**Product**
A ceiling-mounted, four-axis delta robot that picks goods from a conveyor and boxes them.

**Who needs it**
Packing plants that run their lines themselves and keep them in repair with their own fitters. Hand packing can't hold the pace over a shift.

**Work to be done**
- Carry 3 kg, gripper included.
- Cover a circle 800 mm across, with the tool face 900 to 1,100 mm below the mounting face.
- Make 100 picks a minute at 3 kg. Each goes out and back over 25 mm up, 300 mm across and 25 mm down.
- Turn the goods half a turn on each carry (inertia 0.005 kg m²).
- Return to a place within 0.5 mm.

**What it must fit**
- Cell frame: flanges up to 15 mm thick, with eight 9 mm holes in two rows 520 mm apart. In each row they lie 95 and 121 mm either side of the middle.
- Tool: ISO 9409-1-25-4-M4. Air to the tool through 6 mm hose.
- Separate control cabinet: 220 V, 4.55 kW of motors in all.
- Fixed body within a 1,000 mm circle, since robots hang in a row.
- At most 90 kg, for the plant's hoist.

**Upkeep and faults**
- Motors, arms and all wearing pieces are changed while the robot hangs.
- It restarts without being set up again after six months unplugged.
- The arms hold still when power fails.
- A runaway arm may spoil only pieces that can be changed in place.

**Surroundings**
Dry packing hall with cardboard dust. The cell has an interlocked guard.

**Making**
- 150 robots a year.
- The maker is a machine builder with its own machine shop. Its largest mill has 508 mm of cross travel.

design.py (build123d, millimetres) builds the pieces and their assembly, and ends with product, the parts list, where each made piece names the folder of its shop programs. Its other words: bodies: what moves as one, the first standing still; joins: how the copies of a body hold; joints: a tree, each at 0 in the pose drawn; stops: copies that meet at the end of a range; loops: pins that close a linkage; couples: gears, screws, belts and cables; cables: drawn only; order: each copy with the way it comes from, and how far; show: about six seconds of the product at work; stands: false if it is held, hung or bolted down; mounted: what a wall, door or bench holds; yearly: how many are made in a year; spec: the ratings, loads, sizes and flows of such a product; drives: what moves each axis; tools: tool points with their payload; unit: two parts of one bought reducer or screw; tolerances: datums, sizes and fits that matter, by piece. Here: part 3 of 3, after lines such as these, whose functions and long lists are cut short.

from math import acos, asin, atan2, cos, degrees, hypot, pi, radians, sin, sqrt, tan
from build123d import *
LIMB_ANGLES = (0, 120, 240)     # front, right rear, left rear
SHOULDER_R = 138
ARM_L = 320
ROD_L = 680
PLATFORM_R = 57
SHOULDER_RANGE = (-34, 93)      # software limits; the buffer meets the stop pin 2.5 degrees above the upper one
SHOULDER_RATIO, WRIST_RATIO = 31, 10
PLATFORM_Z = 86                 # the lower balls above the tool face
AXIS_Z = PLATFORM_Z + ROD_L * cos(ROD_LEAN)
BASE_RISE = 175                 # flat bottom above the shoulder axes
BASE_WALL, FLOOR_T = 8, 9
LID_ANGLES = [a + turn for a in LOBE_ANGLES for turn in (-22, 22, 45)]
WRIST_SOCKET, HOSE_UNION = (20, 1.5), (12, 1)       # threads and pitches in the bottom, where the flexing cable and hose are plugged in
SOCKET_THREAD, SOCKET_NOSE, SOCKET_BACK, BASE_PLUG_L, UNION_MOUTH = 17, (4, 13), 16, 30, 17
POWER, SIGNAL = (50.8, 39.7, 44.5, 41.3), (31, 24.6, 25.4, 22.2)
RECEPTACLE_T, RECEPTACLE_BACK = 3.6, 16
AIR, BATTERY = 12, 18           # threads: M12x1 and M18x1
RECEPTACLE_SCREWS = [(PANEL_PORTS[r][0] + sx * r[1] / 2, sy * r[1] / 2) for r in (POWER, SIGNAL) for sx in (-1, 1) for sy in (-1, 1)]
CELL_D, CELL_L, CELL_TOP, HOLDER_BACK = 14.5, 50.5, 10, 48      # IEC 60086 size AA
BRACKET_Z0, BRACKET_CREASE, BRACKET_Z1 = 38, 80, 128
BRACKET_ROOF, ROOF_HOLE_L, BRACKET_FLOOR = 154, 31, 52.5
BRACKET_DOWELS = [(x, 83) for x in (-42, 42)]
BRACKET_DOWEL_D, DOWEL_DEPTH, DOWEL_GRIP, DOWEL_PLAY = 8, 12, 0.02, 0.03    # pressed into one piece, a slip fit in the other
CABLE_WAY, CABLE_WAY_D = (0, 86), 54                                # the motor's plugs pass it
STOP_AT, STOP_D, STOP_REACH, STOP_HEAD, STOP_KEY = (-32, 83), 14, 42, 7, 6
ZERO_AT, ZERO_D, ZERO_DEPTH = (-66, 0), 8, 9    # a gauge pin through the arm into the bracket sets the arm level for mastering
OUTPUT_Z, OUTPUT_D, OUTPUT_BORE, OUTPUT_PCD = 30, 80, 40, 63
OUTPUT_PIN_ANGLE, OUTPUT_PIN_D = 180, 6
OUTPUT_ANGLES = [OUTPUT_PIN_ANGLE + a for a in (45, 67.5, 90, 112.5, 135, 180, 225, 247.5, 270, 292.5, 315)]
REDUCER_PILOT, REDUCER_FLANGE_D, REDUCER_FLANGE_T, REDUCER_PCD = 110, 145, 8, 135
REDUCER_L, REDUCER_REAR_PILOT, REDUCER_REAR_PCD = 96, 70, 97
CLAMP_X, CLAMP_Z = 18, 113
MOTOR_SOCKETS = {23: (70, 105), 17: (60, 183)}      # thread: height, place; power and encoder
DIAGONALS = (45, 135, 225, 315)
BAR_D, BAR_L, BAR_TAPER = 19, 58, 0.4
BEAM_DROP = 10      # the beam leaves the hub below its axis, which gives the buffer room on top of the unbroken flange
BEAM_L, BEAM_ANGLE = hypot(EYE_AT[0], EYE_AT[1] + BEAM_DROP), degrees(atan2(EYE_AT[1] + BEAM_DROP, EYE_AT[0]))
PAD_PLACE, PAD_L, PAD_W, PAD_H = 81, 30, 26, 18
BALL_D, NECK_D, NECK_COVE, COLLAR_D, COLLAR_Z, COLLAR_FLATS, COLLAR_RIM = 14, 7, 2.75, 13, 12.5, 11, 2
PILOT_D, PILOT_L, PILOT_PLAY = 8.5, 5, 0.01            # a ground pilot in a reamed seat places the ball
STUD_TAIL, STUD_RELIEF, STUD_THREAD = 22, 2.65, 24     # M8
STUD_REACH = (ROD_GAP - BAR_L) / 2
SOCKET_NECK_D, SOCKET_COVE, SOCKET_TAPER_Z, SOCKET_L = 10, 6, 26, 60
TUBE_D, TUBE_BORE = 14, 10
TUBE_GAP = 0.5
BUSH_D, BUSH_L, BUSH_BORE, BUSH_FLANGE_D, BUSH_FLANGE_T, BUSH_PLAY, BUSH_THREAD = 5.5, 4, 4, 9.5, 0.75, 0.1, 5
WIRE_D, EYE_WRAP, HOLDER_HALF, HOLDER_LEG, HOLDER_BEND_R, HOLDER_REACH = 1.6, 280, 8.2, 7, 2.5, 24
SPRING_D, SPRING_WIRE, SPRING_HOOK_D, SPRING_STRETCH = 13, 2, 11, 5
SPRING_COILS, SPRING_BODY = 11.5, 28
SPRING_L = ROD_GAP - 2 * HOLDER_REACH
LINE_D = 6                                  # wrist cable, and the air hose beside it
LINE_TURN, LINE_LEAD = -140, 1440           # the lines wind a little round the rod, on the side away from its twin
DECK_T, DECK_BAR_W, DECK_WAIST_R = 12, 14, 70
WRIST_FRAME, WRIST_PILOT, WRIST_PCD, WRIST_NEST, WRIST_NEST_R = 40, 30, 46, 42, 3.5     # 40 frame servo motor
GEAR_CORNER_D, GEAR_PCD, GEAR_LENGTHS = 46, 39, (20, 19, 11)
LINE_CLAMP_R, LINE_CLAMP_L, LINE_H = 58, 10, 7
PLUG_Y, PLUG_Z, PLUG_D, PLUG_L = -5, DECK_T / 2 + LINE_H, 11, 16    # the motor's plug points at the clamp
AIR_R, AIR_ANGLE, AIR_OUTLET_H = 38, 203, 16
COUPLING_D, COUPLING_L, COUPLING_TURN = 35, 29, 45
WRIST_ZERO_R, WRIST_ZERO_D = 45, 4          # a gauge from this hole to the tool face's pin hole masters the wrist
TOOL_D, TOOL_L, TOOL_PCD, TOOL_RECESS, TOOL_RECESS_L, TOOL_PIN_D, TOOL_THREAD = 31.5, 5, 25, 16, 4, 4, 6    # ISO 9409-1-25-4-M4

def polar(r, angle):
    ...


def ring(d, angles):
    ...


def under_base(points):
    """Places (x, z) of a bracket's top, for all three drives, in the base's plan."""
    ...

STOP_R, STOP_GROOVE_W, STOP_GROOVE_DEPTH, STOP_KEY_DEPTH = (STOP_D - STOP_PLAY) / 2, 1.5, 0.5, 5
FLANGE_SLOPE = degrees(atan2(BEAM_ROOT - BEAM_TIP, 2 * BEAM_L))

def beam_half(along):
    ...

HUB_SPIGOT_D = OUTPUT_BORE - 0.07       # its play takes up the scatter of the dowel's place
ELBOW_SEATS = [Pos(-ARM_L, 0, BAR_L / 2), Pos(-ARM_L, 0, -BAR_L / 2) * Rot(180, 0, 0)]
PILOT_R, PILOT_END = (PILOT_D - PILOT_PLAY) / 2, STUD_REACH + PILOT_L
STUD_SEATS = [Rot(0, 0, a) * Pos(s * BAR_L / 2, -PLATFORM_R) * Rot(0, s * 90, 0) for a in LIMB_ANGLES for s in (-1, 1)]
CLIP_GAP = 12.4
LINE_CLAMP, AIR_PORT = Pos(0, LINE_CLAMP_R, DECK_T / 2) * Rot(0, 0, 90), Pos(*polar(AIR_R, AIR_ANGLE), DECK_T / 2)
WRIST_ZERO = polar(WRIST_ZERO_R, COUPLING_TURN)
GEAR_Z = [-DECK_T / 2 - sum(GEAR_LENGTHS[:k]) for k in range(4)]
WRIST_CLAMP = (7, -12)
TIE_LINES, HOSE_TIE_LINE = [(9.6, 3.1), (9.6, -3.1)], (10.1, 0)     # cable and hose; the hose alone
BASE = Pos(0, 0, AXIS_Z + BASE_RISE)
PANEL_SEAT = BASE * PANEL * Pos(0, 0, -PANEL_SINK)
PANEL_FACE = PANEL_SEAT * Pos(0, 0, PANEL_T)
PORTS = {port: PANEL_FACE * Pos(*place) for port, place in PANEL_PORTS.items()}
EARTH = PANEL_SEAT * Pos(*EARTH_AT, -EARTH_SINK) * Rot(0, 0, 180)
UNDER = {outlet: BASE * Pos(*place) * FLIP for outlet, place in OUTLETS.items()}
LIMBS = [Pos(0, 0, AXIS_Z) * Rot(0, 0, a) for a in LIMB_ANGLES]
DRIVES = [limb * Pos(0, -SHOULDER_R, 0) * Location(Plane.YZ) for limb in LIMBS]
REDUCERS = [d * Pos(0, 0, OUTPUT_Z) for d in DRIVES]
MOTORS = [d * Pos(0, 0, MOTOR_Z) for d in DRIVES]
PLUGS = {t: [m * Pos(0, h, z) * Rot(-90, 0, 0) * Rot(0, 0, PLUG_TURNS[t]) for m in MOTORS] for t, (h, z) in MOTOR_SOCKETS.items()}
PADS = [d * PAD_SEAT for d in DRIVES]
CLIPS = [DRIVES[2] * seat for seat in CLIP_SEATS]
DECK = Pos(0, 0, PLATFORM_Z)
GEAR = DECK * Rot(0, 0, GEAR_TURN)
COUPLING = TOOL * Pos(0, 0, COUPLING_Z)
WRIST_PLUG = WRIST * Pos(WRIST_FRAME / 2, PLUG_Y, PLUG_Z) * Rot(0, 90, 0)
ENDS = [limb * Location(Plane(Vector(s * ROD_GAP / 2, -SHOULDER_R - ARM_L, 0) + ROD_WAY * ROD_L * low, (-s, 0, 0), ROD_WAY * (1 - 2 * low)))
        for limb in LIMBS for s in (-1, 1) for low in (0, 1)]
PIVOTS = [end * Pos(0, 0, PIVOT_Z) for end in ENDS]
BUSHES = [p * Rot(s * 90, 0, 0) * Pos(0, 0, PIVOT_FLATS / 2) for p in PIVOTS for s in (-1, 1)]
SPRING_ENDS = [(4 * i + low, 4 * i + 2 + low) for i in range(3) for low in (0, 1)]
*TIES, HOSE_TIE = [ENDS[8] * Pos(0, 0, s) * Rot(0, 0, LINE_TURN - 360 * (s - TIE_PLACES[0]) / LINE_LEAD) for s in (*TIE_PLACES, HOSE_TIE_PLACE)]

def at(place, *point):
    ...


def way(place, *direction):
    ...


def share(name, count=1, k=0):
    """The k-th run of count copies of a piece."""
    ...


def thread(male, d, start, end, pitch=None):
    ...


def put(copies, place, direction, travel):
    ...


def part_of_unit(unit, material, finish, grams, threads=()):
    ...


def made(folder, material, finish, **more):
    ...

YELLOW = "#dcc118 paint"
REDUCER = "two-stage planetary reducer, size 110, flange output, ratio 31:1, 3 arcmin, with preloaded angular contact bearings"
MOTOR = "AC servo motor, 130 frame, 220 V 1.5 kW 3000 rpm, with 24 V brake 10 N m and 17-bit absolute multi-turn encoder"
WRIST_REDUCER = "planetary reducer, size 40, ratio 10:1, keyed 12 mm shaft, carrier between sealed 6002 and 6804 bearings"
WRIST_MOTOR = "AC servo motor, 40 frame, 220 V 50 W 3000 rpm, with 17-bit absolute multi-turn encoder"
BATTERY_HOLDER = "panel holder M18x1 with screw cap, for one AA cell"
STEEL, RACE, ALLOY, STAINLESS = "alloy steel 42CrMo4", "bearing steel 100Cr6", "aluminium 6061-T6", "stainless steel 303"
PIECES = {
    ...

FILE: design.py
    "Ball stud": made("ball_stud", "stainless steel 420", "stainless steel", threads=[thread(True, 8, (0, 0, PILOT_END + STUD_RELIEF), (0, 0, STUD_REACH + STUD_TAIL))]),
    "Socket": made("socket", "aluminium 7075-T6", "black anodised"),       # the cup's thin rim carries the rod's whole pull round the ball
    "Liner": made("liner", "acetal (POM)", "white plastic"),
    "Spring holder": made("spring_holder", "stainless spring steel 301", "stainless steel"),
    "Platform": made("platform", ALLOY, "aluminium", threads=[thread(False, 8, at(s, 0, 0, -PILOT_L - 1), at(s, 0, 0, -STUD_THREAD)) for s in STUD_SEATS]),
    "Wrist cap": made("wrist_cap", "PA12", YELLOW),
    "Tool coupling": made("tool_coupling", STAINLESS, "stainless steel"),
    "Rod spring": part_of_unit(f"extension spring {SPRING_WIRE} x {SPRING_D}, {SPRING_L - SPRING_STRETCH:g} free and {SPRING_L:g} fitted, {SPRING_COILS} coils, reduced hook ends, "
                               "9.2 N/mm, 34 N initial tension, 80 N as fitted", "stainless spring steel 301", "stainless steel", 11.5),
    "Forearm tube": part_of_unit(f"roll-wrapped carbon fibre tube {TUBE_D} x {TUBE_BORE} x {ROD_L - 2 * (SOCKET_L + TUBE_GAP):g}, 100 GPa along its length", "carbon fibre", "black plastic", 65),
    "Holder bush": part_of_unit("flanged dry-running polymer bush 4 x 5.5 x 4", "acetal (POM)", "black plastic", 0.15),
    "Bush screw": part_of_unit("shoulder screw M3, ground shoulder 4 x 4", STAINLESS, "stainless steel", 1.4, [thread(True, 3, (0, 0, 0), (0, 0, -BUSH_THREAD))]),
    "Reducer housing": part_of_unit(REDUCER, STEEL, "steel", 2450, [thread(False, 6, (x, y, REDUCER_L), (x, y, REDUCER_L - 13)) for x, y in ring(REDUCER_REAR_PCD, DIAGONALS)]),
    "Reducer output": part_of_unit(REDUCER, STEEL, "steel", 1500, [thread(False, 6, (x, y, 0), (x, y, 13)) for x, y in ring(OUTPUT_PCD, OUTPUT_ANGLES)]),
    "Reducer input": part_of_unit(REDUCER, STEEL, "steel", 350, [thread(False, 6, (CLAMP_X, 1, CLAMP_Z), (CLAMP_X, 16, CLAMP_Z))]),
    "Output seal": part_of_unit(REDUCER, "rubber NBR", "black rubber", 25),
    "Output bearing inner ring": part_of_unit(REDUCER, RACE, "steel", 55),
    "Output bearing outer ring": part_of_unit(REDUCER, RACE, "steel", 80),
    "Input bearing inner ring": part_of_unit(REDUCER, RACE, "steel", 40),
    "Input bearing outer ring": part_of_unit(REDUCER, RACE, "steel", 75),
    "Motor frame": part_of_unit(MOTOR, "aluminium A380", "black paint", 1650, [thread(True, 23, (0, MOTOR_SOCKETS[23][0], MOTOR_SOCKETS[23][1]), (0, MOTOR_SOCKETS[23][0] + 12, MOTOR_SOCKETS[23][1]), 1)]),
    "Motor stator": part_of_unit(MOTOR, "electrical steel M400-50A", "copper", 2650),
    "Motor rotor": part_of_unit(MOTOR, "steel C45", "steel", 1500),
    "Front bearing inner ring": part_of_unit(MOTOR, RACE, "steel", 45),
    "Front bearing outer ring": part_of_unit(MOTOR, RACE, "steel", 83),
    "Rear bearing inner ring": part_of_unit(MOTOR, RACE, "steel", 22),
    "Rear bearing outer ring": part_of_unit(MOTOR, RACE, "steel", 43),
    "Motor brake": part_of_unit(MOTOR, "mild steel S235", "zinc steel", 900),
    "Brake disc": part_of_unit(MOTOR, "phenolic laminate", "brown plastic", 45),
    "Encoder housing": part_of_unit(MOTOR, "PBT-GF30", "black plastic", 20),
    "Encoder disc": part_of_unit(MOTOR, "glass", "chrome", 10),
    "Encoder board": part_of_unit(MOTOR, "FR4", "green plastic", 10),
    "Encoder cover": part_of_unit(MOTOR, "aluminium A380", "black paint", 160, [thread(True, 17, (0, MOTOR_SOCKETS[17][0], MOTOR_SOCKETS[17][1]), (0, MOTOR_SOCKETS[17][0] + 12, MOTOR_SOCKETS[17][1]), 1)]),
    "Power plug": part_of_unit("M23 right-angle keyed power plug, 6 poles, 630 V 30 A", "zinc", "nickel", 110, [thread(False, 23, (0, 0, 0), (0, 0, 12), 1)]),
    "Encoder plug": part_of_unit("M17 right-angle keyed signal plug, 8 poles, 60 V 3 A", "zinc", "nickel", 55, [thread(False, 17, (0, 0, 0), (0, 0, 12), 1)]),
    "Wrist reducer flange": part_of_unit(WRIST_REDUCER, ALLOY, "black anodised", 55, [thread(False, 3, (x, y, GEAR_Z[0]), (x, y, GEAR_Z[0] - 8)) for x, y in ring(GEAR_PCD, DIAGONALS)]),
    "Wrist reducer ring": part_of_unit(WRIST_REDUCER, STEEL, "steel", 100),
    "Wrist reducer nose": part_of_unit(WRIST_REDUCER, ALLOY, "black anodised", 15),
    "Wrist reducer input": part_of_unit(WRIST_REDUCER, STEEL, "steel", 28, [thread(False, 3, (-WRIST_CLAMP[0], -0.5, WRIST_CLAMP[1]), (-WRIST_CLAMP[0], -7, WRIST_CLAMP[1]))]),
    "Wrist reducer output": part_of_unit(WRIST_REDUCER, STEEL, "steel", 100),
    "Wrist bearing inner ring": part_of_unit(WRIST_REDUCER, RACE, "steel", 10),
    "Wrist carrier bearing inner ring": part_of_unit(WRIST_REDUCER, RACE, "steel", 7),
    "Wrist sun bearing inner ring": part_of_unit(WRIST_REDUCER, RACE, "steel", 1),
    "Wrist bearing outer ring": part_of_unit(WRIST_REDUCER, RACE, "steel", 20),
    "Wrist carrier bearing outer ring": part_of_unit(WRIST_REDUCER, RACE, "steel", 11),
    "Wrist sun bearing outer ring": part_of_unit(WRIST_REDUCER, RACE, "steel", 2),
    "Wrist motor frame": part_of_unit(WRIST_MOTOR, "aluminium A380", "black paint", 110, [thread(True, 8, (WRIST_FRAME / 2, PLUG_Y, PLUG_Z), (WRIST_FRAME / 2 + 6, PLUG_Y, PLUG_Z), 1)]),
    "Wrist motor stator": part_of_unit(WRIST_MOTOR, "electrical steel M400-50A", "copper", 150),
    "Wrist motor rotor": part_of_unit(WRIST_MOTOR, "steel C45", "steel", 75),
    "Wrist motor bearing inner ring": part_of_unit(WRIST_MOTOR, RACE, "steel", 2),
    "Wrist motor bearing outer ring": part_of_unit(WRIST_MOTOR, RACE, "steel", 5),
    "Wrist encoder housing": part_of_unit(WRIST_MOTOR, "PBT-GF30", "black plastic", 6),
    "Wrist encoder disc": part_of_unit(WRIST_MOTOR, "glass", "chrome", 2),
    "Wrist encoder board": part_of_unit(WRIST_MOTOR, "FR4", "green plastic", 4),
    "Wrist plug": part_of_unit("motor maker's keyed one-cable plug, 4 power and 6 signal poles, 250 V 3 A", "PBT-GF30", "black plastic", 6, [thread(False, 8, (0, 0, 0), (0, 0, 6), 1)]),
    "Power connector": part_of_unit("keyed flange receptacle VG 95234, shell 28, insert 28A63, 500 V: 9 crimp contacts size 12 (23 A lasting) and 19 size 16 (13 A)", ALLOY, "nickel", 110),
    "Signal connector": part_of_unit("keyed flange receptacle MIL-DTL-26482, insert 16-26: 26 crimp contacts size 20 (7.5 A)", ALLOY, "nickel", 30),
    "Battery holder": part_of_unit(BATTERY_HOLDER, "PBT-GF30", "black plastic", 9, [thread(True, BATTERY, (0, 0, 0), (0, 0, -6), 1), thread(True, BATTERY, (0, 0, 2), (0, 0, 8), 1)]),

    "Battery cap": part_of_unit(BATTERY_HOLDER, "PBT-GF30", "black plastic", 3, [thread(False, BATTERY, (0, 0, 2), (0, 0, CELL_TOP), 1)]),
    "Backup battery": part_of_unit("primary cell ER14505 (AA), 3.6 V 2.7 Ah, for the encoders", "stainless steel 304", "#5a3fa0 plastic", 18),
    **{name: part_of_unit("push-in bulkhead union M12 for 6 mm hose", "brass CW617N", "nickel", 18, [thread(True, AIR, (0, 0, 0), (0, 0, -RECEPTACLE_BACK), 1)]) for name in ("Air inlet", "Hose union")},
    "Air inlet nut": part_of_unit("lock nut M12x1", "brass CW617N", "nickel", 3, [thread(False, AIR, (0, 0, 0), (0, 0, 4), 1)]),
    "Air outlet": part_of_unit("straight push-in fitting M5 for 6 mm hose", "brass CW617N", "nickel", 7, [thread(True, 5, (0, 0, 0), (0, 0, -4))]),
    "Earth lug": part_of_unit("ring terminal M5 for 1.5 to 2.5 mm2", "copper", "tin", 2),
    "Earth lock washer": part_of_unit("toothed lock washer DIN 6797 A 5.3", "spring steel", "zinc steel", 0.2),
    "Cover spacer": part_of_unit("round spacer 8 x 5.3 x 1.6", "stainless steel 304", "stainless steel", 0.4),
    "Stop pad": part_of_unit(f"polyurethane buffer {PAD_L} x {PAD_W} x {PAD_H}, 90 Shore A", "TPU", "#d0ae22 plastic", 17),
    "Line clamp half": part_of_unit("half of a ribbed twin clamp for 2 x 6 mm", "PA6", "black plastic", 1),
    "Twin clip": part_of_unit("twin cable clip for 2 x 6 mm", "PA6", "black plastic", 1),
    **{name: {**part_of_unit("cable tie 2.5 x 100", "PA6", "white plastic", 0.2), "flexible": True} for name in ("Cable tie", "Hose tie")},
    "Wrist socket": part_of_unit("M17 keyed bulkhead receptacle, thread M20x1.5, 4 power and 6 signal socket contacts, 250 V 3 A", "brass CW617N", "nickel", 35,
                                 [thread(True, WRIST_SOCKET[0], (0, 0, 0), (0, 0, 1 - FLOOR_T), WRIST_SOCKET[1]), thread(True, SOCKET_THREAD, *[(0, 0, z) for z in SOCKET_NOSE], 1)]),
    "Base plug": part_of_unit("M17 straight keyed plug with cable grip, 4 power and 6 signal poles, 250 V 3 A", "zinc", "nickel", 35, [thread(False, SOCKET_THREAD, *[(0, 0, z) for z in SOCKET_NOSE], 1)]),
    "Adapter O-ring": {"bought": "ORING 78x2"},
    "Cap insert": {"bought": "INSERT M3x6"},
    **{name: {"bought": size} for name, size in {
        "Ceiling bolt": "ISO4017 M8x45", "Ceiling washer": "ISO7089 M8", "Ceiling nut": "ISO4032 M8", "Lobe screw": "ISO10642 M12x45",
        "Key hole plug": "ISO4026 M10x10", "Earth screw": "ISO7380 M5x10", "Bracket dowel": "ISO2338 8x20", "Bracket washer": "ISO7089 M10",
        "Bracket screw": "ISO4762 M10x30", "Input clamp screw": "ISO4762 M6x20", "Reducer screw": "ISO4762 M5x20", "Adapter screw": "ISO4762 M6x30",
        "Motor screw": "ISO4762 M8x25", "Arm dowel": "ISO2338 6x16", "Arm screw": "ISO4762 M6x40", "Clip screw": "ISO7380 M4x16", "Wrist clamp screw": "ISO4762 M3x8",
        "Wrist reducer screw": "ISO4762 M3x8", "Wrist motor screw": "ISO4762 M4x10", "Cap screw": "ISO4762 M3x16", "Line clamp screw": "ISO7380 M4x20"}.items()},
    **{name: {"bought": size, "finish": "stainless steel"} for name, size in {
        "Lid screw": "ISO7380 M4x8", "Connector plate screw": "ISO7380 M4x12", "Connector screw": "ISO7380 M3x8", "Cover screw": "ISO7380 M5x16", "Coupling screw": "ISO4762 M4x20"}.items()},
}
PIECES["Upper arm"]["threads"] = [thread(False, 8, (-ARM_L, 0, s * (BAR_L / 2 - PILOT_L - 1)), (-ARM_L, 0, s * (BAR_L / 2 - STUD_THREAD))) for s in (-1, 1)]


def each(k, *names):
    """The copies of these pieces that belong to unit k; a name may come with its count."""
    return [copy for name in names for copy in (share(name, 1, k) if isinstance(name, str) else share(*name, k))]


REDUCER_FIXED = ("Reducer housing", "Output seal", ("Output bearing outer ring", 2), "Input bearing outer ring")
REDUCER_SLOW = ("Reducer output", ("Output bearing inner ring", 2))
REDUCER_FAST = ("Reducer input", "Input bearing inner ring")
MOTOR_FIXED = ("Motor frame", "Motor stator", "Front bearing outer ring", "Rear bearing outer ring", "Motor brake", "Encoder housing", "Encoder board", "Encoder cover")
MOTOR_FAST = ("Motor rotor", "Front bearing inner ring", "Rear bearing inner ring", "Brake disc", "Encoder disc")
GEAR_FIXED = each(0, "Wrist reducer flange", "Wrist reducer ring", "Wrist reducer nose", "Wrist bearing outer ring", "Wrist carrier bearing outer ring", "Wrist sun bearing outer ring")
GEAR_SLOW = each(0, "Wrist reducer output", "Wrist bearing inner ring", "Wrist carrier bearing inner ring")
GEAR_FAST = ["Wrist reducer input-1", "Wrist sun bearing inner ring-1"]
WRIST_FIXED = each(0, "Wrist motor frame", "Wrist motor stator", ("Wrist motor bearing outer ring", 2), "Wrist encoder housing", "Wrist encoder board")
WRIST_FAST = each(0, "Wrist motor rotor", ("Wrist motor bearing inner ring", 2), "Wrist encoder disc")
ALL_TIES = each(0, ("Cable tie", len(TIES)), "Hose tie")
RODS = [f"rod {i + 1} {side}" for i in range(3) for side in ("left", "right")]
# A stretched spring and its two holders draw each pair of cups onto their balls with 80 N. They stay parallel to the bar, so the spring keeps its length
# and its force in every pose. The cups stay on at the drives' peak and in a stall, which the drives end by their following error; they jump off when a rod
# is struck from the side or levered past its lean. A cup that passes over its ball stretches the spring 8.5 more, to 158 N: 555 MPa of shear in the coils
# and 1135 MPa in the hooks, from which it springs back. The three count as one stiff link here
LINKS = [f"{end} spring {i + 1}" for i in range(3) for end in ("elbow", "platform")]

BODIES = {
    "base": ["Base-1"],
    **{f"arm {i + 1}": each(i, "Upper arm", "Arm dowel", ("Arm screw", len(OUTPUT_ANGLES)), "Stop pad", *REDUCER_SLOW) + [f"Ball stud-{4 * i + k}" for k in (1, 3)]
       + (each(0, ("Twin clip", 2), ("Clip screw", 2)) if i == 2 else []) for i in range(3)},
    **{f"rotor {i + 1}": each(i, *MOTOR_FAST, *REDUCER_FAST, "Input clamp screw") for i in range(3)},
    **{rod: each(k, "Forearm tube", ("Socket", 2), ("Liner", 2), ("Bush screw", 4)) + (ALL_TIES if k == 4 else []) for k, rod in enumerate(RODS)},
    **{link: each(k, "Rod spring") + [copy for end in ends for copy in each(end, "Spring holder", ("Holder bush", 2))] for k, (link, ends) in enumerate(zip(LINKS, SPRING_ENDS))},
    "platform": each(0, "Platform", ("Wrist reducer screw", 4), ("Wrist motor screw", 2), "Wrist plug", "Wrist cap", ("Cap insert", 3), ("Cap screw", 3), "Air outlet",
                     ("Line clamp half", 2), "Line clamp screw")
    + GEAR_FIXED + WRIST_FIXED + [f"Ball stud-{k}" for k in range(2, 13, 2)],
    "wrist rotor": WRIST_FAST + GEAR_FAST + ["Wrist clamp screw-1"],
    "tool": GEAR_SLOW + each(0, "Tool coupling", ("Coupling screw", 2)),
}

# Studs, stop pins, screw plugs, the battery's holder and all screws but the earth's are set with medium thread lock. The lid and the connector plate are bedded on liquid gasket, which isn't drawn
JOINS = [
    # TIG seams, ground flush before painting
    *[[f"{a}-{i}", f"{b}-{i}", "weld"] for i in (1, 2, 3) for a, b in (("Cover inner half", "Cover outer half"), ("Cover inner half", "Cover flange"), ("Cover outer half", "Cover flange"),
                                                                     ("Cover inner half", "Cover end"), ("Cover outer half", "Cover end"))],
    *[[f"Bracket dowel-{k + 1}", f"Drive bracket-{k // 2 + 1}", "press"] for k in range(6)],
    *[[f"Arm dowel-{i}", f"Upper arm-{i}", "press"] for i in (1, 2, 3)],
    *[[f"Stop pad-{i}", f"Upper arm-{i}", "glue"] for i in (1, 2, 3)],
    *[[f"Reducer input-{i}", f"Motor rotor-{i}", "clamp"] for i in (1, 2, 3)],
    *[[f"Socket-{k + 1}", f"Forearm tube-{k // 2 + 1}", "glue"] for k in range(12)],
    # The pip holds a liner only while its rod is off; in work the ball keeps it seated
    *[[f"Liner-{k + 1}", f"Socket-{k + 1}", "press"] for k in range(12)],
    *[[f"Spring holder-{k // 2 + 1}", f"Holder bush-{k + 1}", "crimp"] for k in range(24)],
    # Open hooks, which the spring's own pull keeps on the holders' noses
    *[[f"Spring holder-{end + 1}", f"Rod spring-{k + 1}", "linked"] for k, pair in enumerate(SPRING_ENDS) for end in pair],
    *[[tie, "Forearm tube-5", "tie"] for tie in ALL_TIES],
    # The knurled inserts are melted in with a hot tip
    *[[insert, "Wrist cap-1", "press"] for insert in share("Cap insert", 3)],
    ["Wrist reducer input-1", "Wrist motor rotor-1", "clamp"],
    ["Tool coupling-1", "Wrist reducer output-1", "clamp"],
]

# The cups lean 41 degrees before they meet their studs; the 800 mm circle takes 36. The elbows open from 25 to 178 degrees over the shoulders' range
ELBOW_RANGE = {"tilt": [-40, 40], "lean": [-40, 40], "turn": [-125, 30]}
STOP_ANGLE = round(degrees(atan2(STOP_AT[1], STOP_AT[0]) + asin((beam_half(0) - BEAM_DROP + PAD_H + STOP_R) / hypot(*STOP_AT))) - BEAM_ANGLE - FLANGE_SLOPE, 1)
PLATFORM_RANGE = {**ELBOW_RANGE, "turn": [-50, 50]}
JOINTS = [
    # The three shoulders pass 80 degrees only together; the controller keeps the platform inside the working cylinder, which no range of one joint can say
    *[{"name": f"shoulder {i + 1}", "type": "hinge", "on": "base", "moves": f"arm {i + 1}", "at": at(r, 0, 0, 29), "axis": way(r, 0, 0, 1), "range": list(SHOULDER_RANGE)} for i, r in enumerate(REDUCERS)],
    *[{"name": f"motor {i + 1}", "type": "hinge", "on": "base", "moves": f"rotor {i + 1}", "at": at(m, 0, 0, 60), "axis": way(m, 0, 0, 1)} for i, m in enumerate(MOTORS)],
    *[{"name": f"elbow {rod[4:]}", "type": "ball", "on": f"arm {k // 2 + 1}", "moves": rod, "at": at(ENDS[2 * k], 0, 0, 0), "axis": way(LIMBS[k // 2], 1, 0, 0), "range": ELBOW_RANGE} for k, rod in enumerate(RODS)],
    {"name": "platform ball", "type": "ball", "on": RODS[0], "moves": "platform", "at": at(ENDS[1], 0, 0, 0), "axis": [1, 0, 0], "range": PLATFORM_RANGE},
    *[{"name": f"{link} pivot", "type": "hinge", "on": RODS[left // 2], "moves": link, "at": at(PIVOTS[left], 0, 0, 0), "axis": way(PIVOTS[left], 0, 1, 0), "range": [-40, 40]} for link, (left, right) in zip(LINKS, SPRING_ENDS)],
    {"name": "wrist", "type": "hinge", "on": "platform", "moves": "tool", "at": at(DECK, 0, 0, GEAR_Z[2] - 5), "axis": [0, 0, 1], "range": [-360, 360]},
    {"name": "wrist motor", "type": "hinge", "on": "platform", "moves": "wrist rotor", "at": at(DECK, 0, 0, 28), "axis": [0, 0, 1]},
]
# Every ball sits in an open cup, which holds only as long as the springs pull it on
LOOPS = [
    *[{"between": [rod, "platform"], "type": "ball", "at": at(ENDS[2 * k + 1], 0, 0, 0), "axis": way(ENDS[2 * k + 1], 0, 0, 1)} for k, rod in enumerate(RODS) if k],
    # The two eyes of each right-hand holder
    *[{"between": [link, RODS[right // 2]], "at": at(PIVOTS[right], 0, s * HOLDER_HALF, 0), "axis": way(PIVOTS[right], 0, 1, 0)} for link, (left, right) in zip(LINKS, SPRING_ENDS) for s in (-1, 1)],
]

ORDER = [{"put": ["Base-1"]}]
for i, d in enumerate(DRIVES):
    ORDER += [
        {"group": f"drive {i + 1}", "steps": [
            {"put": each(i, "Drive bracket")},
            put(each(i, ("Bracket dowel", 2)), d, (0, 1, 0), 20),
            put(each(i, *REDUCER_FIXED, *REDUCER_SLOW, *REDUCER_FAST), d, (0, 0, 1), 120),
            put(each(i, ("Reducer screw", 8)), d, (0, 0, 1), 120),
            put(each(i, "Input clamp screw"), d, (0, -1, 0), 30),
            put(each(i, "Adapter O-ring"), d, (0, 0, 1), 40),
            put(each(i, "Motor adapter"), d, (0, 0, 1), 40),
            put(each(i, ("Adapter screw", 4)), d, (0, 0, 1), 60),
            put(each(i, *MOTOR_FIXED, *MOTOR_FAST), d, (0, 0, 1), 70),
            put(each(i, ("Motor screw", 4)), d, (0, 0, 1), 220),
            put(each(i, "Key hole plug"), d, (0, -1, 0), 20),       # after the clamp is drawn tight through its hole
            {"group": f"upper arm {i + 1}", "steps": [
                {"put": each(i, "Upper arm")},
                put(each(i, "Arm dowel"), d, (0, 0, 1), 20),
                put(each(i, "Stop pad"), PADS[i], (0, 0, 1), 25),
                *[put([f"Ball stud-{k + 1}"], ENDS[k], (-1, 0, 0), 25) for k in (4 * i, 4 * i + 2)]]},
            put([f"@upper arm {i + 1}"], d, (0, 0, -1), 60),
            put(each(i, ("Arm screw", len(OUTPUT_ANGLES))), d, (0, 0, -1), 60),
            put(each(i, "Stop pin"), d, (0, 0, -1), 60)]},
        put([f"@drive {i + 1}"], d, (0, -1, 0), 40),
        put(each(i, ("Bracket washer", 4)), BASE, (0, 0, 1), 120),
        put(each(i, ("Bracket screw", 4)), BASE, (0, 0, 1), 140)]
ORDER += [
    put(["Wrist socket-1", "Hose union-1"], BASE, (0, 0, -1), 20),
    # The harness is crimped and tested on its plate. Its leads go in by the window with their plugs on, and on through the cable ways; the wrist's contacts snap into their socket
    {"group": "connectors", "steps": [
        {"put": ["Connector plate-1"]},
        put(each(0, "Power connector", "Signal connector", "Air inlet", "Battery holder"), PANEL_SEAT, (0, 0, 1), 55),
        put(share("Connector screw", len(RECEPTACLE_SCREWS)), PANEL_SEAT, (0, 0, 1), 30),
        put(["Air inlet nut-1"], PANEL_SEAT, (0, 0, -1), 20)]},
    # Every lead has slack for the plate to hang 150 out. So the earth lug is screwed down through the window, where it is reached on the hung robot too
    *[put([copy], PANEL_SEAT, (0, 0, 1), 30) for copy in each(0, "Earth lug", "Earth lock washer", "Earth screw")],
    put(["@connectors"], PANEL_SEAT, (0, 0, 1), 60),
    put(share("Connector plate screw", 4), PANEL_SEAT, (0, 0, 1), 30),
    put(["Backup battery-1"], PANEL_SEAT, (0, 0, 1), 55),
    put(["Battery cap-1"], PANEL_SEAT, (0, 0, 1), 15)]
for i, d in enumerate(DRIVES):
    ORDER += [
        put(each(i, "Power plug", "Encoder plug"), d, (0, 1, 0), 20),
        put(each(i, "Cover gasket"), d, (0, 0, 1), 250),
        put(each(i, ("Cover spacer", 4)), d, (0, 0, 1), 10),
        {"group": f"cover {i + 1}", "steps": [
            {"put": each(i, "Cover inner half")},
            put(each(i, "Cover outer half"), d, (-1, 0, 0), 20),
            put(each(i, "Cover end"), d, (0, 0, 1), 20),
            put(each(i, "Cover flange"), d, (0, 0, -1), 20)]},
        put([f"@cover {i + 1}"], d, (0, 0, 1), 250),
        put(each(i, ("Cover screw", 4)), d, (0, 0, 1), 30)]
ORDER += [
    put(["Base lid-1"], BASE, (0, 0, 1), 20),
    put(share("Lid screw", len(LID_ANGLES)), BASE, (0, 0, 1), 20),
    {"group": "plate", "steps": [
        {"put": ["Ceiling plate-1"]},
        # The bolts travel in the plate; on site the cell frame's flanges go between their heads and the plate
        put(share("Ceiling bolt", 8), BASE, (0, 0, 1), 50),
        put(share("Ceiling washer", 8), BASE, (0, 0, -1), 40),
        put(share("Ceiling nut", 8), BASE, (0, 0, -1), 40)]},
    put(["@plate"], BASE, (0, 0, 1), 40),
    put(share("Lobe screw", 4), BASE, (0, 0, 1), 50)]
# A fitter holds the rods and the platform on their balls until the springs are in
for k, rod in enumerate(RODS):
    ends = (2 * k, 2 * k + 1)
    ORDER += [
        {"group": rod, "steps": [
            {"put": each(k, "Forearm tube")},
            *[step for e in ends for step in (
                put(each(e, "Socket"), ENDS[e], (0, 0, -1), 30),
                put(each(e, "Liner"), ENDS[e], (1, 0, 0), 20),
                {"group": f"holder {e + 1}", "steps": [{"put": each(e, "Spring holder")}, *[put(each(b, "Holder bush"), BUSHES[b], (0, 0, -1), 5) for b in (2 * e, 2 * e + 1)]]},
                put([f"@holder {e + 1}"], ENDS[e], (1, 0, 0), 20),
                *[put(each(b, "Bush screw"), BUSHES[b], (0, 0, 1), 15) for b in (2 * e, 2 * e + 1)])]]},
        put([f"@{rod}"], ENDS[2 * k], (-1, 0, 0), 20)]
    if k == 0:
        ORDER += [
            {"group": "platform", "steps": [
                {"put": ["Platform-1"]},
                *[put([f"Ball stud-{e + 1}"], ENDS[e], (-1, 0, 0), 23) for e in range(1, 12, 2)],
                put(GEAR_FIXED + GEAR_SLOW + GEAR_FAST, DECK, (0, 0, -1), 20),
                put(["Wrist clamp screw-1"], GEAR, (0, 1, 0), 30),
                put(share("Wrist reducer screw", 4), DECK, (0, 0, 1), 25),
                put(WRIST_FIXED + WRIST_FAST, DECK, (0, 0, 1), 40),
                put(share("Wrist motor screw", 2), DECK, (0, 0, 1), 90),        # then the clamp is drawn tight through the flange's hole
                put(["Wrist plug-1"], WRIST_PLUG, (0, 0, 1), 10),
                put(["Air outlet-1"], DECK, (0, 0, 1), 10),
                *[put([copy], DECK, (0, 0, 1), 100) for copy in each(0, ("Line clamp half", 2), "Line clamp screw")],       # drawn tight once the lines lie in it
                {"group": "cap", "steps": [{"put": ["Wrist cap-1"]}, put(share("Cap insert", 3), DECK, (0, 0, -1), 10)]},
                put(["@cap"], DECK, (0, 0, 1), 90),
                put(share("Cap screw", 3), DECK, (0, 0, -1), 70),
                put(["Tool coupling-1"], DECK, (0, 0, -1), 25),
                put(share("Coupling screw", 2), COUPLING, (0, -1, 0), 25)]},
            put(["@platform"], ENDS[1], (1, 0, 0), 20)]
ORDER += [
    {"put": share("Rod spring", len(LINKS)), "in_place": "threaded"},       # stretched with a spring hook and hung on the holders
    put(share("Twin clip", 2), CLIPS[0], (0, 0, 1), 20),
    put(share("Clip screw", 2), CLIPS[0], (0, 0, 1), 20),
    put(["Base plug-1"], BASE, (0, 0, -1), 15),
    {"put": ALL_TIES, "in_place": "tied"}]


def stop(body, place, point, direction=None):
    return [body, at(place, *point), direction and way(place, *direction)]


def bow(body, place, *points):
    return [stop(body, place, point) for point in points]


def cable(d, finish, *stops):
    """A stop without a direction takes that of the arc through it and its neighbours."""
    for before, here, after in zip(stops, stops[1:], stops[2:]):
        back, ahead = Vector(here[1]) - Vector(before[1]), Vector(after[1]) - Vector(here[1])
        here[2] = here[2] or [round(v, 6) for v in (back / back.length ** 2 + ahead / ahead.length ** 2).normalized()]
    return {"d": d, "finish": finish, "through": list(stops)}


def behind(port, x=0, y=0):
    return stop("base", PORTS[port], (x, y, -RECEPTACLE_BACK), (0, 0, -1))


# The service loops in the base, which let the connector plate come out 150
POWER_LOOPS = [[(130, -20, 55), (0, -65, 45), (20, -140, 70)], [(130, 5, 50), (-5, 60, 45), (15, 140, 70)], [(150, 25, 75), (-20, -155, 77), (-150, -90, 70)]]
SIGNAL_LOOPS = [[(130, 25, 89), (5, -35, 75), (25, -115, 65)], [(130, 50, 55), (10, 70, 58), (20, 125, 55)], [(140, 35, 70), (-20, 185, 70), (-135, 80, 55)]]
WRIST_LOOP, AIR_LOOP = [(140, -5, 68), (-15, -85, 65), (-55, 0, 70)], [(165, 100, 73), (-10, 80, 82), (-25, 20, 67)]
EARTH_LOOP = [(170, -10, 90), (140, 30, 92), (170, 75, 90)]


def shoulder_cable(i, thread, d, finish, start, loop, beside):
    """From a connector, in a loop across the base, down through the bracket to a plug on the motor."""
    drive, plug, (x, z) = DRIVES[i], PLUGS[thread][i], CABLE_WAY
    return cable(d, finish, start, *bow("base", BASE, *loop), *[stop("base", drive, (x + beside, y, z), (0, -1, 0)) for y in (BASE_RISE + FLOOR_T, BRACKET_ROOF - 6)],
                 *[stop("base", plug, (reach, 0, 28), (-1, 0, 0)) for reach in (75, 42)])


def tied(tie, x, y):
    """Under a tie, on the way round the rod."""
    return stop(RODS[4], tie, (x, y, 0), (2 * pi * y / LINE_LEAD, -2 * pi * x / LINE_LEAD, 1))


def arm_run(side):
    """From under the base, in a hanging loop to the left rear arm and down its left rod."""
    limb, rod, offset = LIMBS[2], RODS[4], (side - 0.5) * CLIP_GAP
    return [stop("base", limb, (-10 - 8 * side, 6, -20), (-0.1, -0.1, -1)), stop("base", limb, (-41, -80, 9 * side - 91), (-0.2, -1, -0.1)),
            *[stop("arm 3", clip, (0, offset, LINE_D / 2 + 0.5), (1, 0, 0)) for clip in CLIPS],
            stop(rod, ENDS[8], (-48 - 7 * side, 26 + 10 * side, 40), (-0.05, 0.45, 1)),
            *[tied(tie, *TIE_LINES[side]) for tie in TIES]]


def clamped(side):
    return [stop("platform", DECK * LINE_CLAMP, (end * LINE_CLAMP_L / 2, (0.5 - side) * CLIP_GAP, LINE_H), (-1, 0, 0)) for end in (1, -1)]


GREY_CABLE, GREY_HOSE = "#7d807a plastic", "#9a9d96 plastic"
# Rails. The cabinet holds the isolator, breaker, fuses and drives; every core has a crimp contact of its own:
#   220 V three-phase from drives 1 to 3, 6 A rated and 18 A for three seconds each: power connector (9 contacts of 23 A), orange cable (4G1.5 + 2 x 0.5), power plug, shoulder motor
#   24 V 0.8 A from each drive's brake relay: power connector (6 contacts of 13 A), the pair in the same orange cable, shoulder brake (held open while powered)
#   220 V three-phase from drive 4, 0.7 A rated and 2 A peak: power connector (3 of 13 A), fixed hybrid cable, wrist socket, base plug, flexing hybrid cable, wrist plug, wrist motor
#   protective earth, from the cabinet's earth bar: power connector (5 of 13 A), one through each motor's cable and one by the green-yellow 1.5 mm2 lead to the earth screw;
#     lid, covers and connector plate through bare screw seats. The four motor cables' screens take 4 more, which makes 27 of its 28 contacts
#   5 V 0.15 A, 0 V, the RS-485 pair and the screen of each encoder: signal connector (20 of its 26 contacts), green cable, encoder plug; the wrist's by a black sleeve into the hybrid cable
#   3.6 V 0.2 mA from the backup battery: red and black leads, crimped to the battery pair of all four encoder cables behind the signal connector, so that unplugging keeps the turn counts
#   The stop button acts on the cabinet's safety relay, which brakes the motors, removes torque from all four drives and drops the three brakes.
CABLES = [
    *[shoulder_cable(i, 23, 9, "#e0701c plastic", behind(POWER, *polar(12, 330 + 120 * i)), loop, -7) for i, loop in enumerate(POWER_LOOPS)],
    *[shoulder_cable(i, 17, 6.5, "#2c8a44 plastic", behind(SIGNAL, *polar(5.8, 330 + 120 * i)), loop, 8) for i, loop in enumerate(SIGNAL_LOOPS)],
    cable(LINE_D, GREY_CABLE, behind(POWER), *bow("base", BASE, *WRIST_LOOP), stop("base", UNDER[WRIST_SOCKET], (0, 0, -SOCKET_BACK), (0, 0, 1))),
    # The flexing cable is a wear part with a plug at each end, changed from below. Its loop behind the platform keeps a radius of 55 and stays 7 clear of the rods, all over the working cylinder
    cable(LINE_D, GREY_CABLE, stop("base", UNDER[WRIST_SOCKET], (0, 0, BASE_PLUG_L), (0, 0, 1)), *arm_run(0), stop("platform", DECK, (-50, 168, 26), (0.5, -0.5, -0.6)), *clamped(0),
          stop("platform", WRIST_PLUG, (0, 0, PLUG_L), (0, 0, -1))),
    # The hybrid cable's jacket ends behind the power connector, and its encoder cores cross to the signal connector in a sleeve
    cable(3, "black plastic", behind(SIGNAL), stop("base", PANEL_FACE, (2, 8, -32), (1, 0.2, 0)), stop("base", PORTS[POWER], (-13, 7, -RECEPTACLE_BACK), (0, 0, 1))),
    *[cable(2, finish, stop("base", PORTS[BATTERY], (x, 0, -HOLDER_BACK), (0, 0, -1)), stop("base", PORTS[BATTERY], (x + 14, -6, x - 63), (1, -0.4, 0)),
            stop("base", PORTS[SIGNAL], (-8, 3 + x / 3, -RECEPTACLE_BACK), (0, 0, 1))) for x, finish in ((-4, "red plastic"), (4, "black plastic"))],
    cable(LINE_D, GREY_HOSE, behind(AIR), *bow("base", BASE, *AIR_LOOP), stop("base", UNDER[HOSE_UNION], (0, 0, -RECEPTACLE_BACK), (0, 0, 1))),
    # The air leaves under the platform; the gripper brings its own hose, and a rotary union if it turns more than half a turn
    cable(LINE_D, GREY_HOSE, stop("base", UNDER[HOSE_UNION], (0, 0, UNION_MOUTH), (0, 0, 1)), *arm_run(1), tied(HOSE_TIE, *HOSE_TIE_LINE), stop("platform", DECK, (-24, 130, -4), (1.1, -0.4, -0.4)),
          *clamped(1), stop("platform", DECK, (0, 35, 22), (-0.6, -0.6, 1)), stop("platform", DECK, (-28, 29, 58), (-0.6, -0.5, 0.4)), stop("platform", DECK, (-42, -4, 52)),
          stop("platform", DECK * AIR_PORT, (0, 0, AIR_OUTLET_H), (0, 0, -1))),
    cable(4, "#9acd32 plastic", behind(POWER, 0, -14), *bow("base", BASE, *EARTH_LOOP), stop("base", EARTH, (19, 0, 2.5), (-1, 0, 0))),
]


def placed(point, d, position, **more):
    return {"at": list(point), "d": d, "position": position, **more}


def stud_seats(seats):
    """The reamed seat and the face of each ball stud."""
    return [feature for s in seats for feature in (placed(at(s, 0, 0, -PILOT_L / 2), PILOT_D, 0.05, size="H7"), {"at": at(s, 0, PILOT_D / 2 + 1.2, 0), "place": 0.04})]


# The dowels, seats and pilots that set where each shoulder and each ball lies; the rods' length comes from their bonding jig
TOLERANCES = {
    "Base": {"general": "ISO 2768-mK", "datums": [[60, 0, 0]], "features": [placed((x, y, 4), BRACKET_DOWEL_D + DOWEL_PLAY, 0.04) for x, y in under_base(BRACKET_DOWELS[1:])]},
    "Drive bracket": {"general": "ISO 2768-mK", "datums": [[0, BASE_RISE, 50], [0, 100, BRACKET_Z0]],
                      "features": [*[placed((x, BASE_RISE - 6, z), BRACKET_DOWEL_D - DOWEL_GRIP, 0.03) for x, z in BRACKET_DOWELS], placed((0, 0, 44), REDUCER_PILOT, 0.05, size="H7"),
                                   placed((*ZERO_AT, BRACKET_Z0 + 4), ZERO_D, 0.05, size="H7")]},
    "Upper arm": {"general": "ISO 2768-mK", "datums": [[0, 24, OUTPUT_Z], [HUB_SPIGOT_D / 2, 0, OUTPUT_Z + 2]],
                  "features": [placed((*polar(OUTPUT_PCD / 2, OUTPUT_PIN_ANGLE), OUTPUT_Z - 5), OUTPUT_PIN_D - DOWEL_GRIP, 0.04), {"at": [HUB_SPIGOT_D / 2, 0, OUTPUT_Z + 2], "size": "h7"},
                               placed((*ZERO_AT, 10), ZERO_D, 0.05, size="H7"), *stud_seats(ELBOW_SEATS)]},
    "Platform": {"general": "ISO 2768-mK", "datums": [[0, -40, -DECK_T / 2], [WRIST_PILOT / 2, 0, -3]], "features": [placed((*WRIST_ZERO, 0), WRIST_ZERO_D, 0.05, size="H7"), *stud_seats(STUD_SEATS)]},
    "Ball stud": {"general": "ISO 2768-fH", "datums": [[COLLAR_D / 2 - 1, 0, STUD_REACH], [PILOT_R, 0, STUD_REACH + 2]], "features": [{"at": [PILOT_R, 0, STUD_REACH + 2], "size": "h6"}]},
    "Tool coupling": {"general": "ISO 2768-mK", "datums": [[TOOL_PCD / 2, 0, -COUPLING_L], [TOOL_RECESS / 2, 0, 2 - COUPLING_L]],
                      "features": [{"at": [TOOL_RECESS / 2, 0, 2 - COUPLING_L], "size": "H7"}, {"at": [TOOL_D / 2, 0, 2 - COUPLING_L], "size": "h8"},
                                   placed((0, TOOL_PCD / 2, 3 - COUPLING_L), TOOL_PIN_D, 0.1, size="H7")]},
}


def pick(x, y, z, turn, seconds):
    angles = {}
    for i, a in enumerate(LIMB_ANGLES):
        side, inward, _ = Vector(x, y).rotate(Axis.Z, -a)
        out, down = PLATFORM_R - SHOULDER_R - inward, AXIS_Z - PLATFORM_Z - z
        reach = hypot(out, down)
        angles[f"shoulder {i + 1}"] = round(degrees(atan2(down, out) - acos((ARM_L ** 2 + reach ** 2 + side ** 2 - ROD_L ** 2) / (2 * ARM_L * reach))), 1)
    return {"move": {**angles, "wrist": turn}, "seconds": seconds}


product = {
    "name": "Four-axis ceiling-mounted delta picking robot",
    "yearly": 150,
    "pieces": PIECES,
    "bodies": BODIES,
    "joins": JOINS,
    "joints": JOINTS,
    "stops": [{"joint": f"shoulder {i}", "at": STOP_ANGLE, "between": [f"Stop pad-{i}", f"Stop pin-{i}"]} for i in (1, 2, 3)],
    "loops": LOOPS,
    "couples": [*[{"follows": f"motor {i}", "drive": f"shoulder {i}", "ratio": SHOULDER_RATIO, "between": [f"Reducer input-{i}", f"Reducer output-{i}"], "unit": True} for i in (1, 2, 3)],
                {"follows": "wrist motor", "drive": "wrist", "ratio": WRIST_RATIO, "between": ["Wrist reducer input-1", "Wrist reducer output-1"], "unit": True}],
    # Torques and speeds are the motors' through gearing of 95 per cent efficiency
    "drives": [*[{"joint": f"shoulder {i}", "by": [f"Motor stator-{i}", f"Motor rotor-{i}"], "rated": 140, "peak": 400, "speed": 580, "brake": True} for i in (1, 2, 3)],
               {"joint": "wrist", "by": ["Wrist motor stator-1", "Wrist motor rotor-1"], "rated": 1.5, "peak": 4.5, "speed": 1800}],
    # The arms and the turning coupling are bare: the robot works inside the cell's interlocked guard
    "tools": [{"on": "Tool coupling-1", "at": at(COUPLING, 0, 0, -COUPLING_L), "payload_kg": 3}],
    "cables": CABLES,
    "order": ORDER,
    "show": [pick(-280, -80, -150, 0, 0.7), pick(-280, -80, -270, 0, 0.4), pick(-280, -80, -150, 0, 0.4), pick(300, 60, -150, 180, 0.8), pick(300, 60, -270, 180, 0.4),
             pick(300, 60, -150, 180, 0.4), pick(-60, 300, -150, -180, 0.7), pick(-60, 300, -270, -180, 0.4), pick(0, 0, -120, 0, 0.5), pick(60, -300, -270, 90, 0.6), pick(0, 0, 0, 0, 0.7)],
    "tolerances": TOLERANCES,
    "stands": False,
    "mounted": ["Ceiling plate-1"],
    "spec": {"grams": 75000, "volts": 220, "watts": 4550, "mates": [["Tool coupling-1", "PCD 25"]]},
}
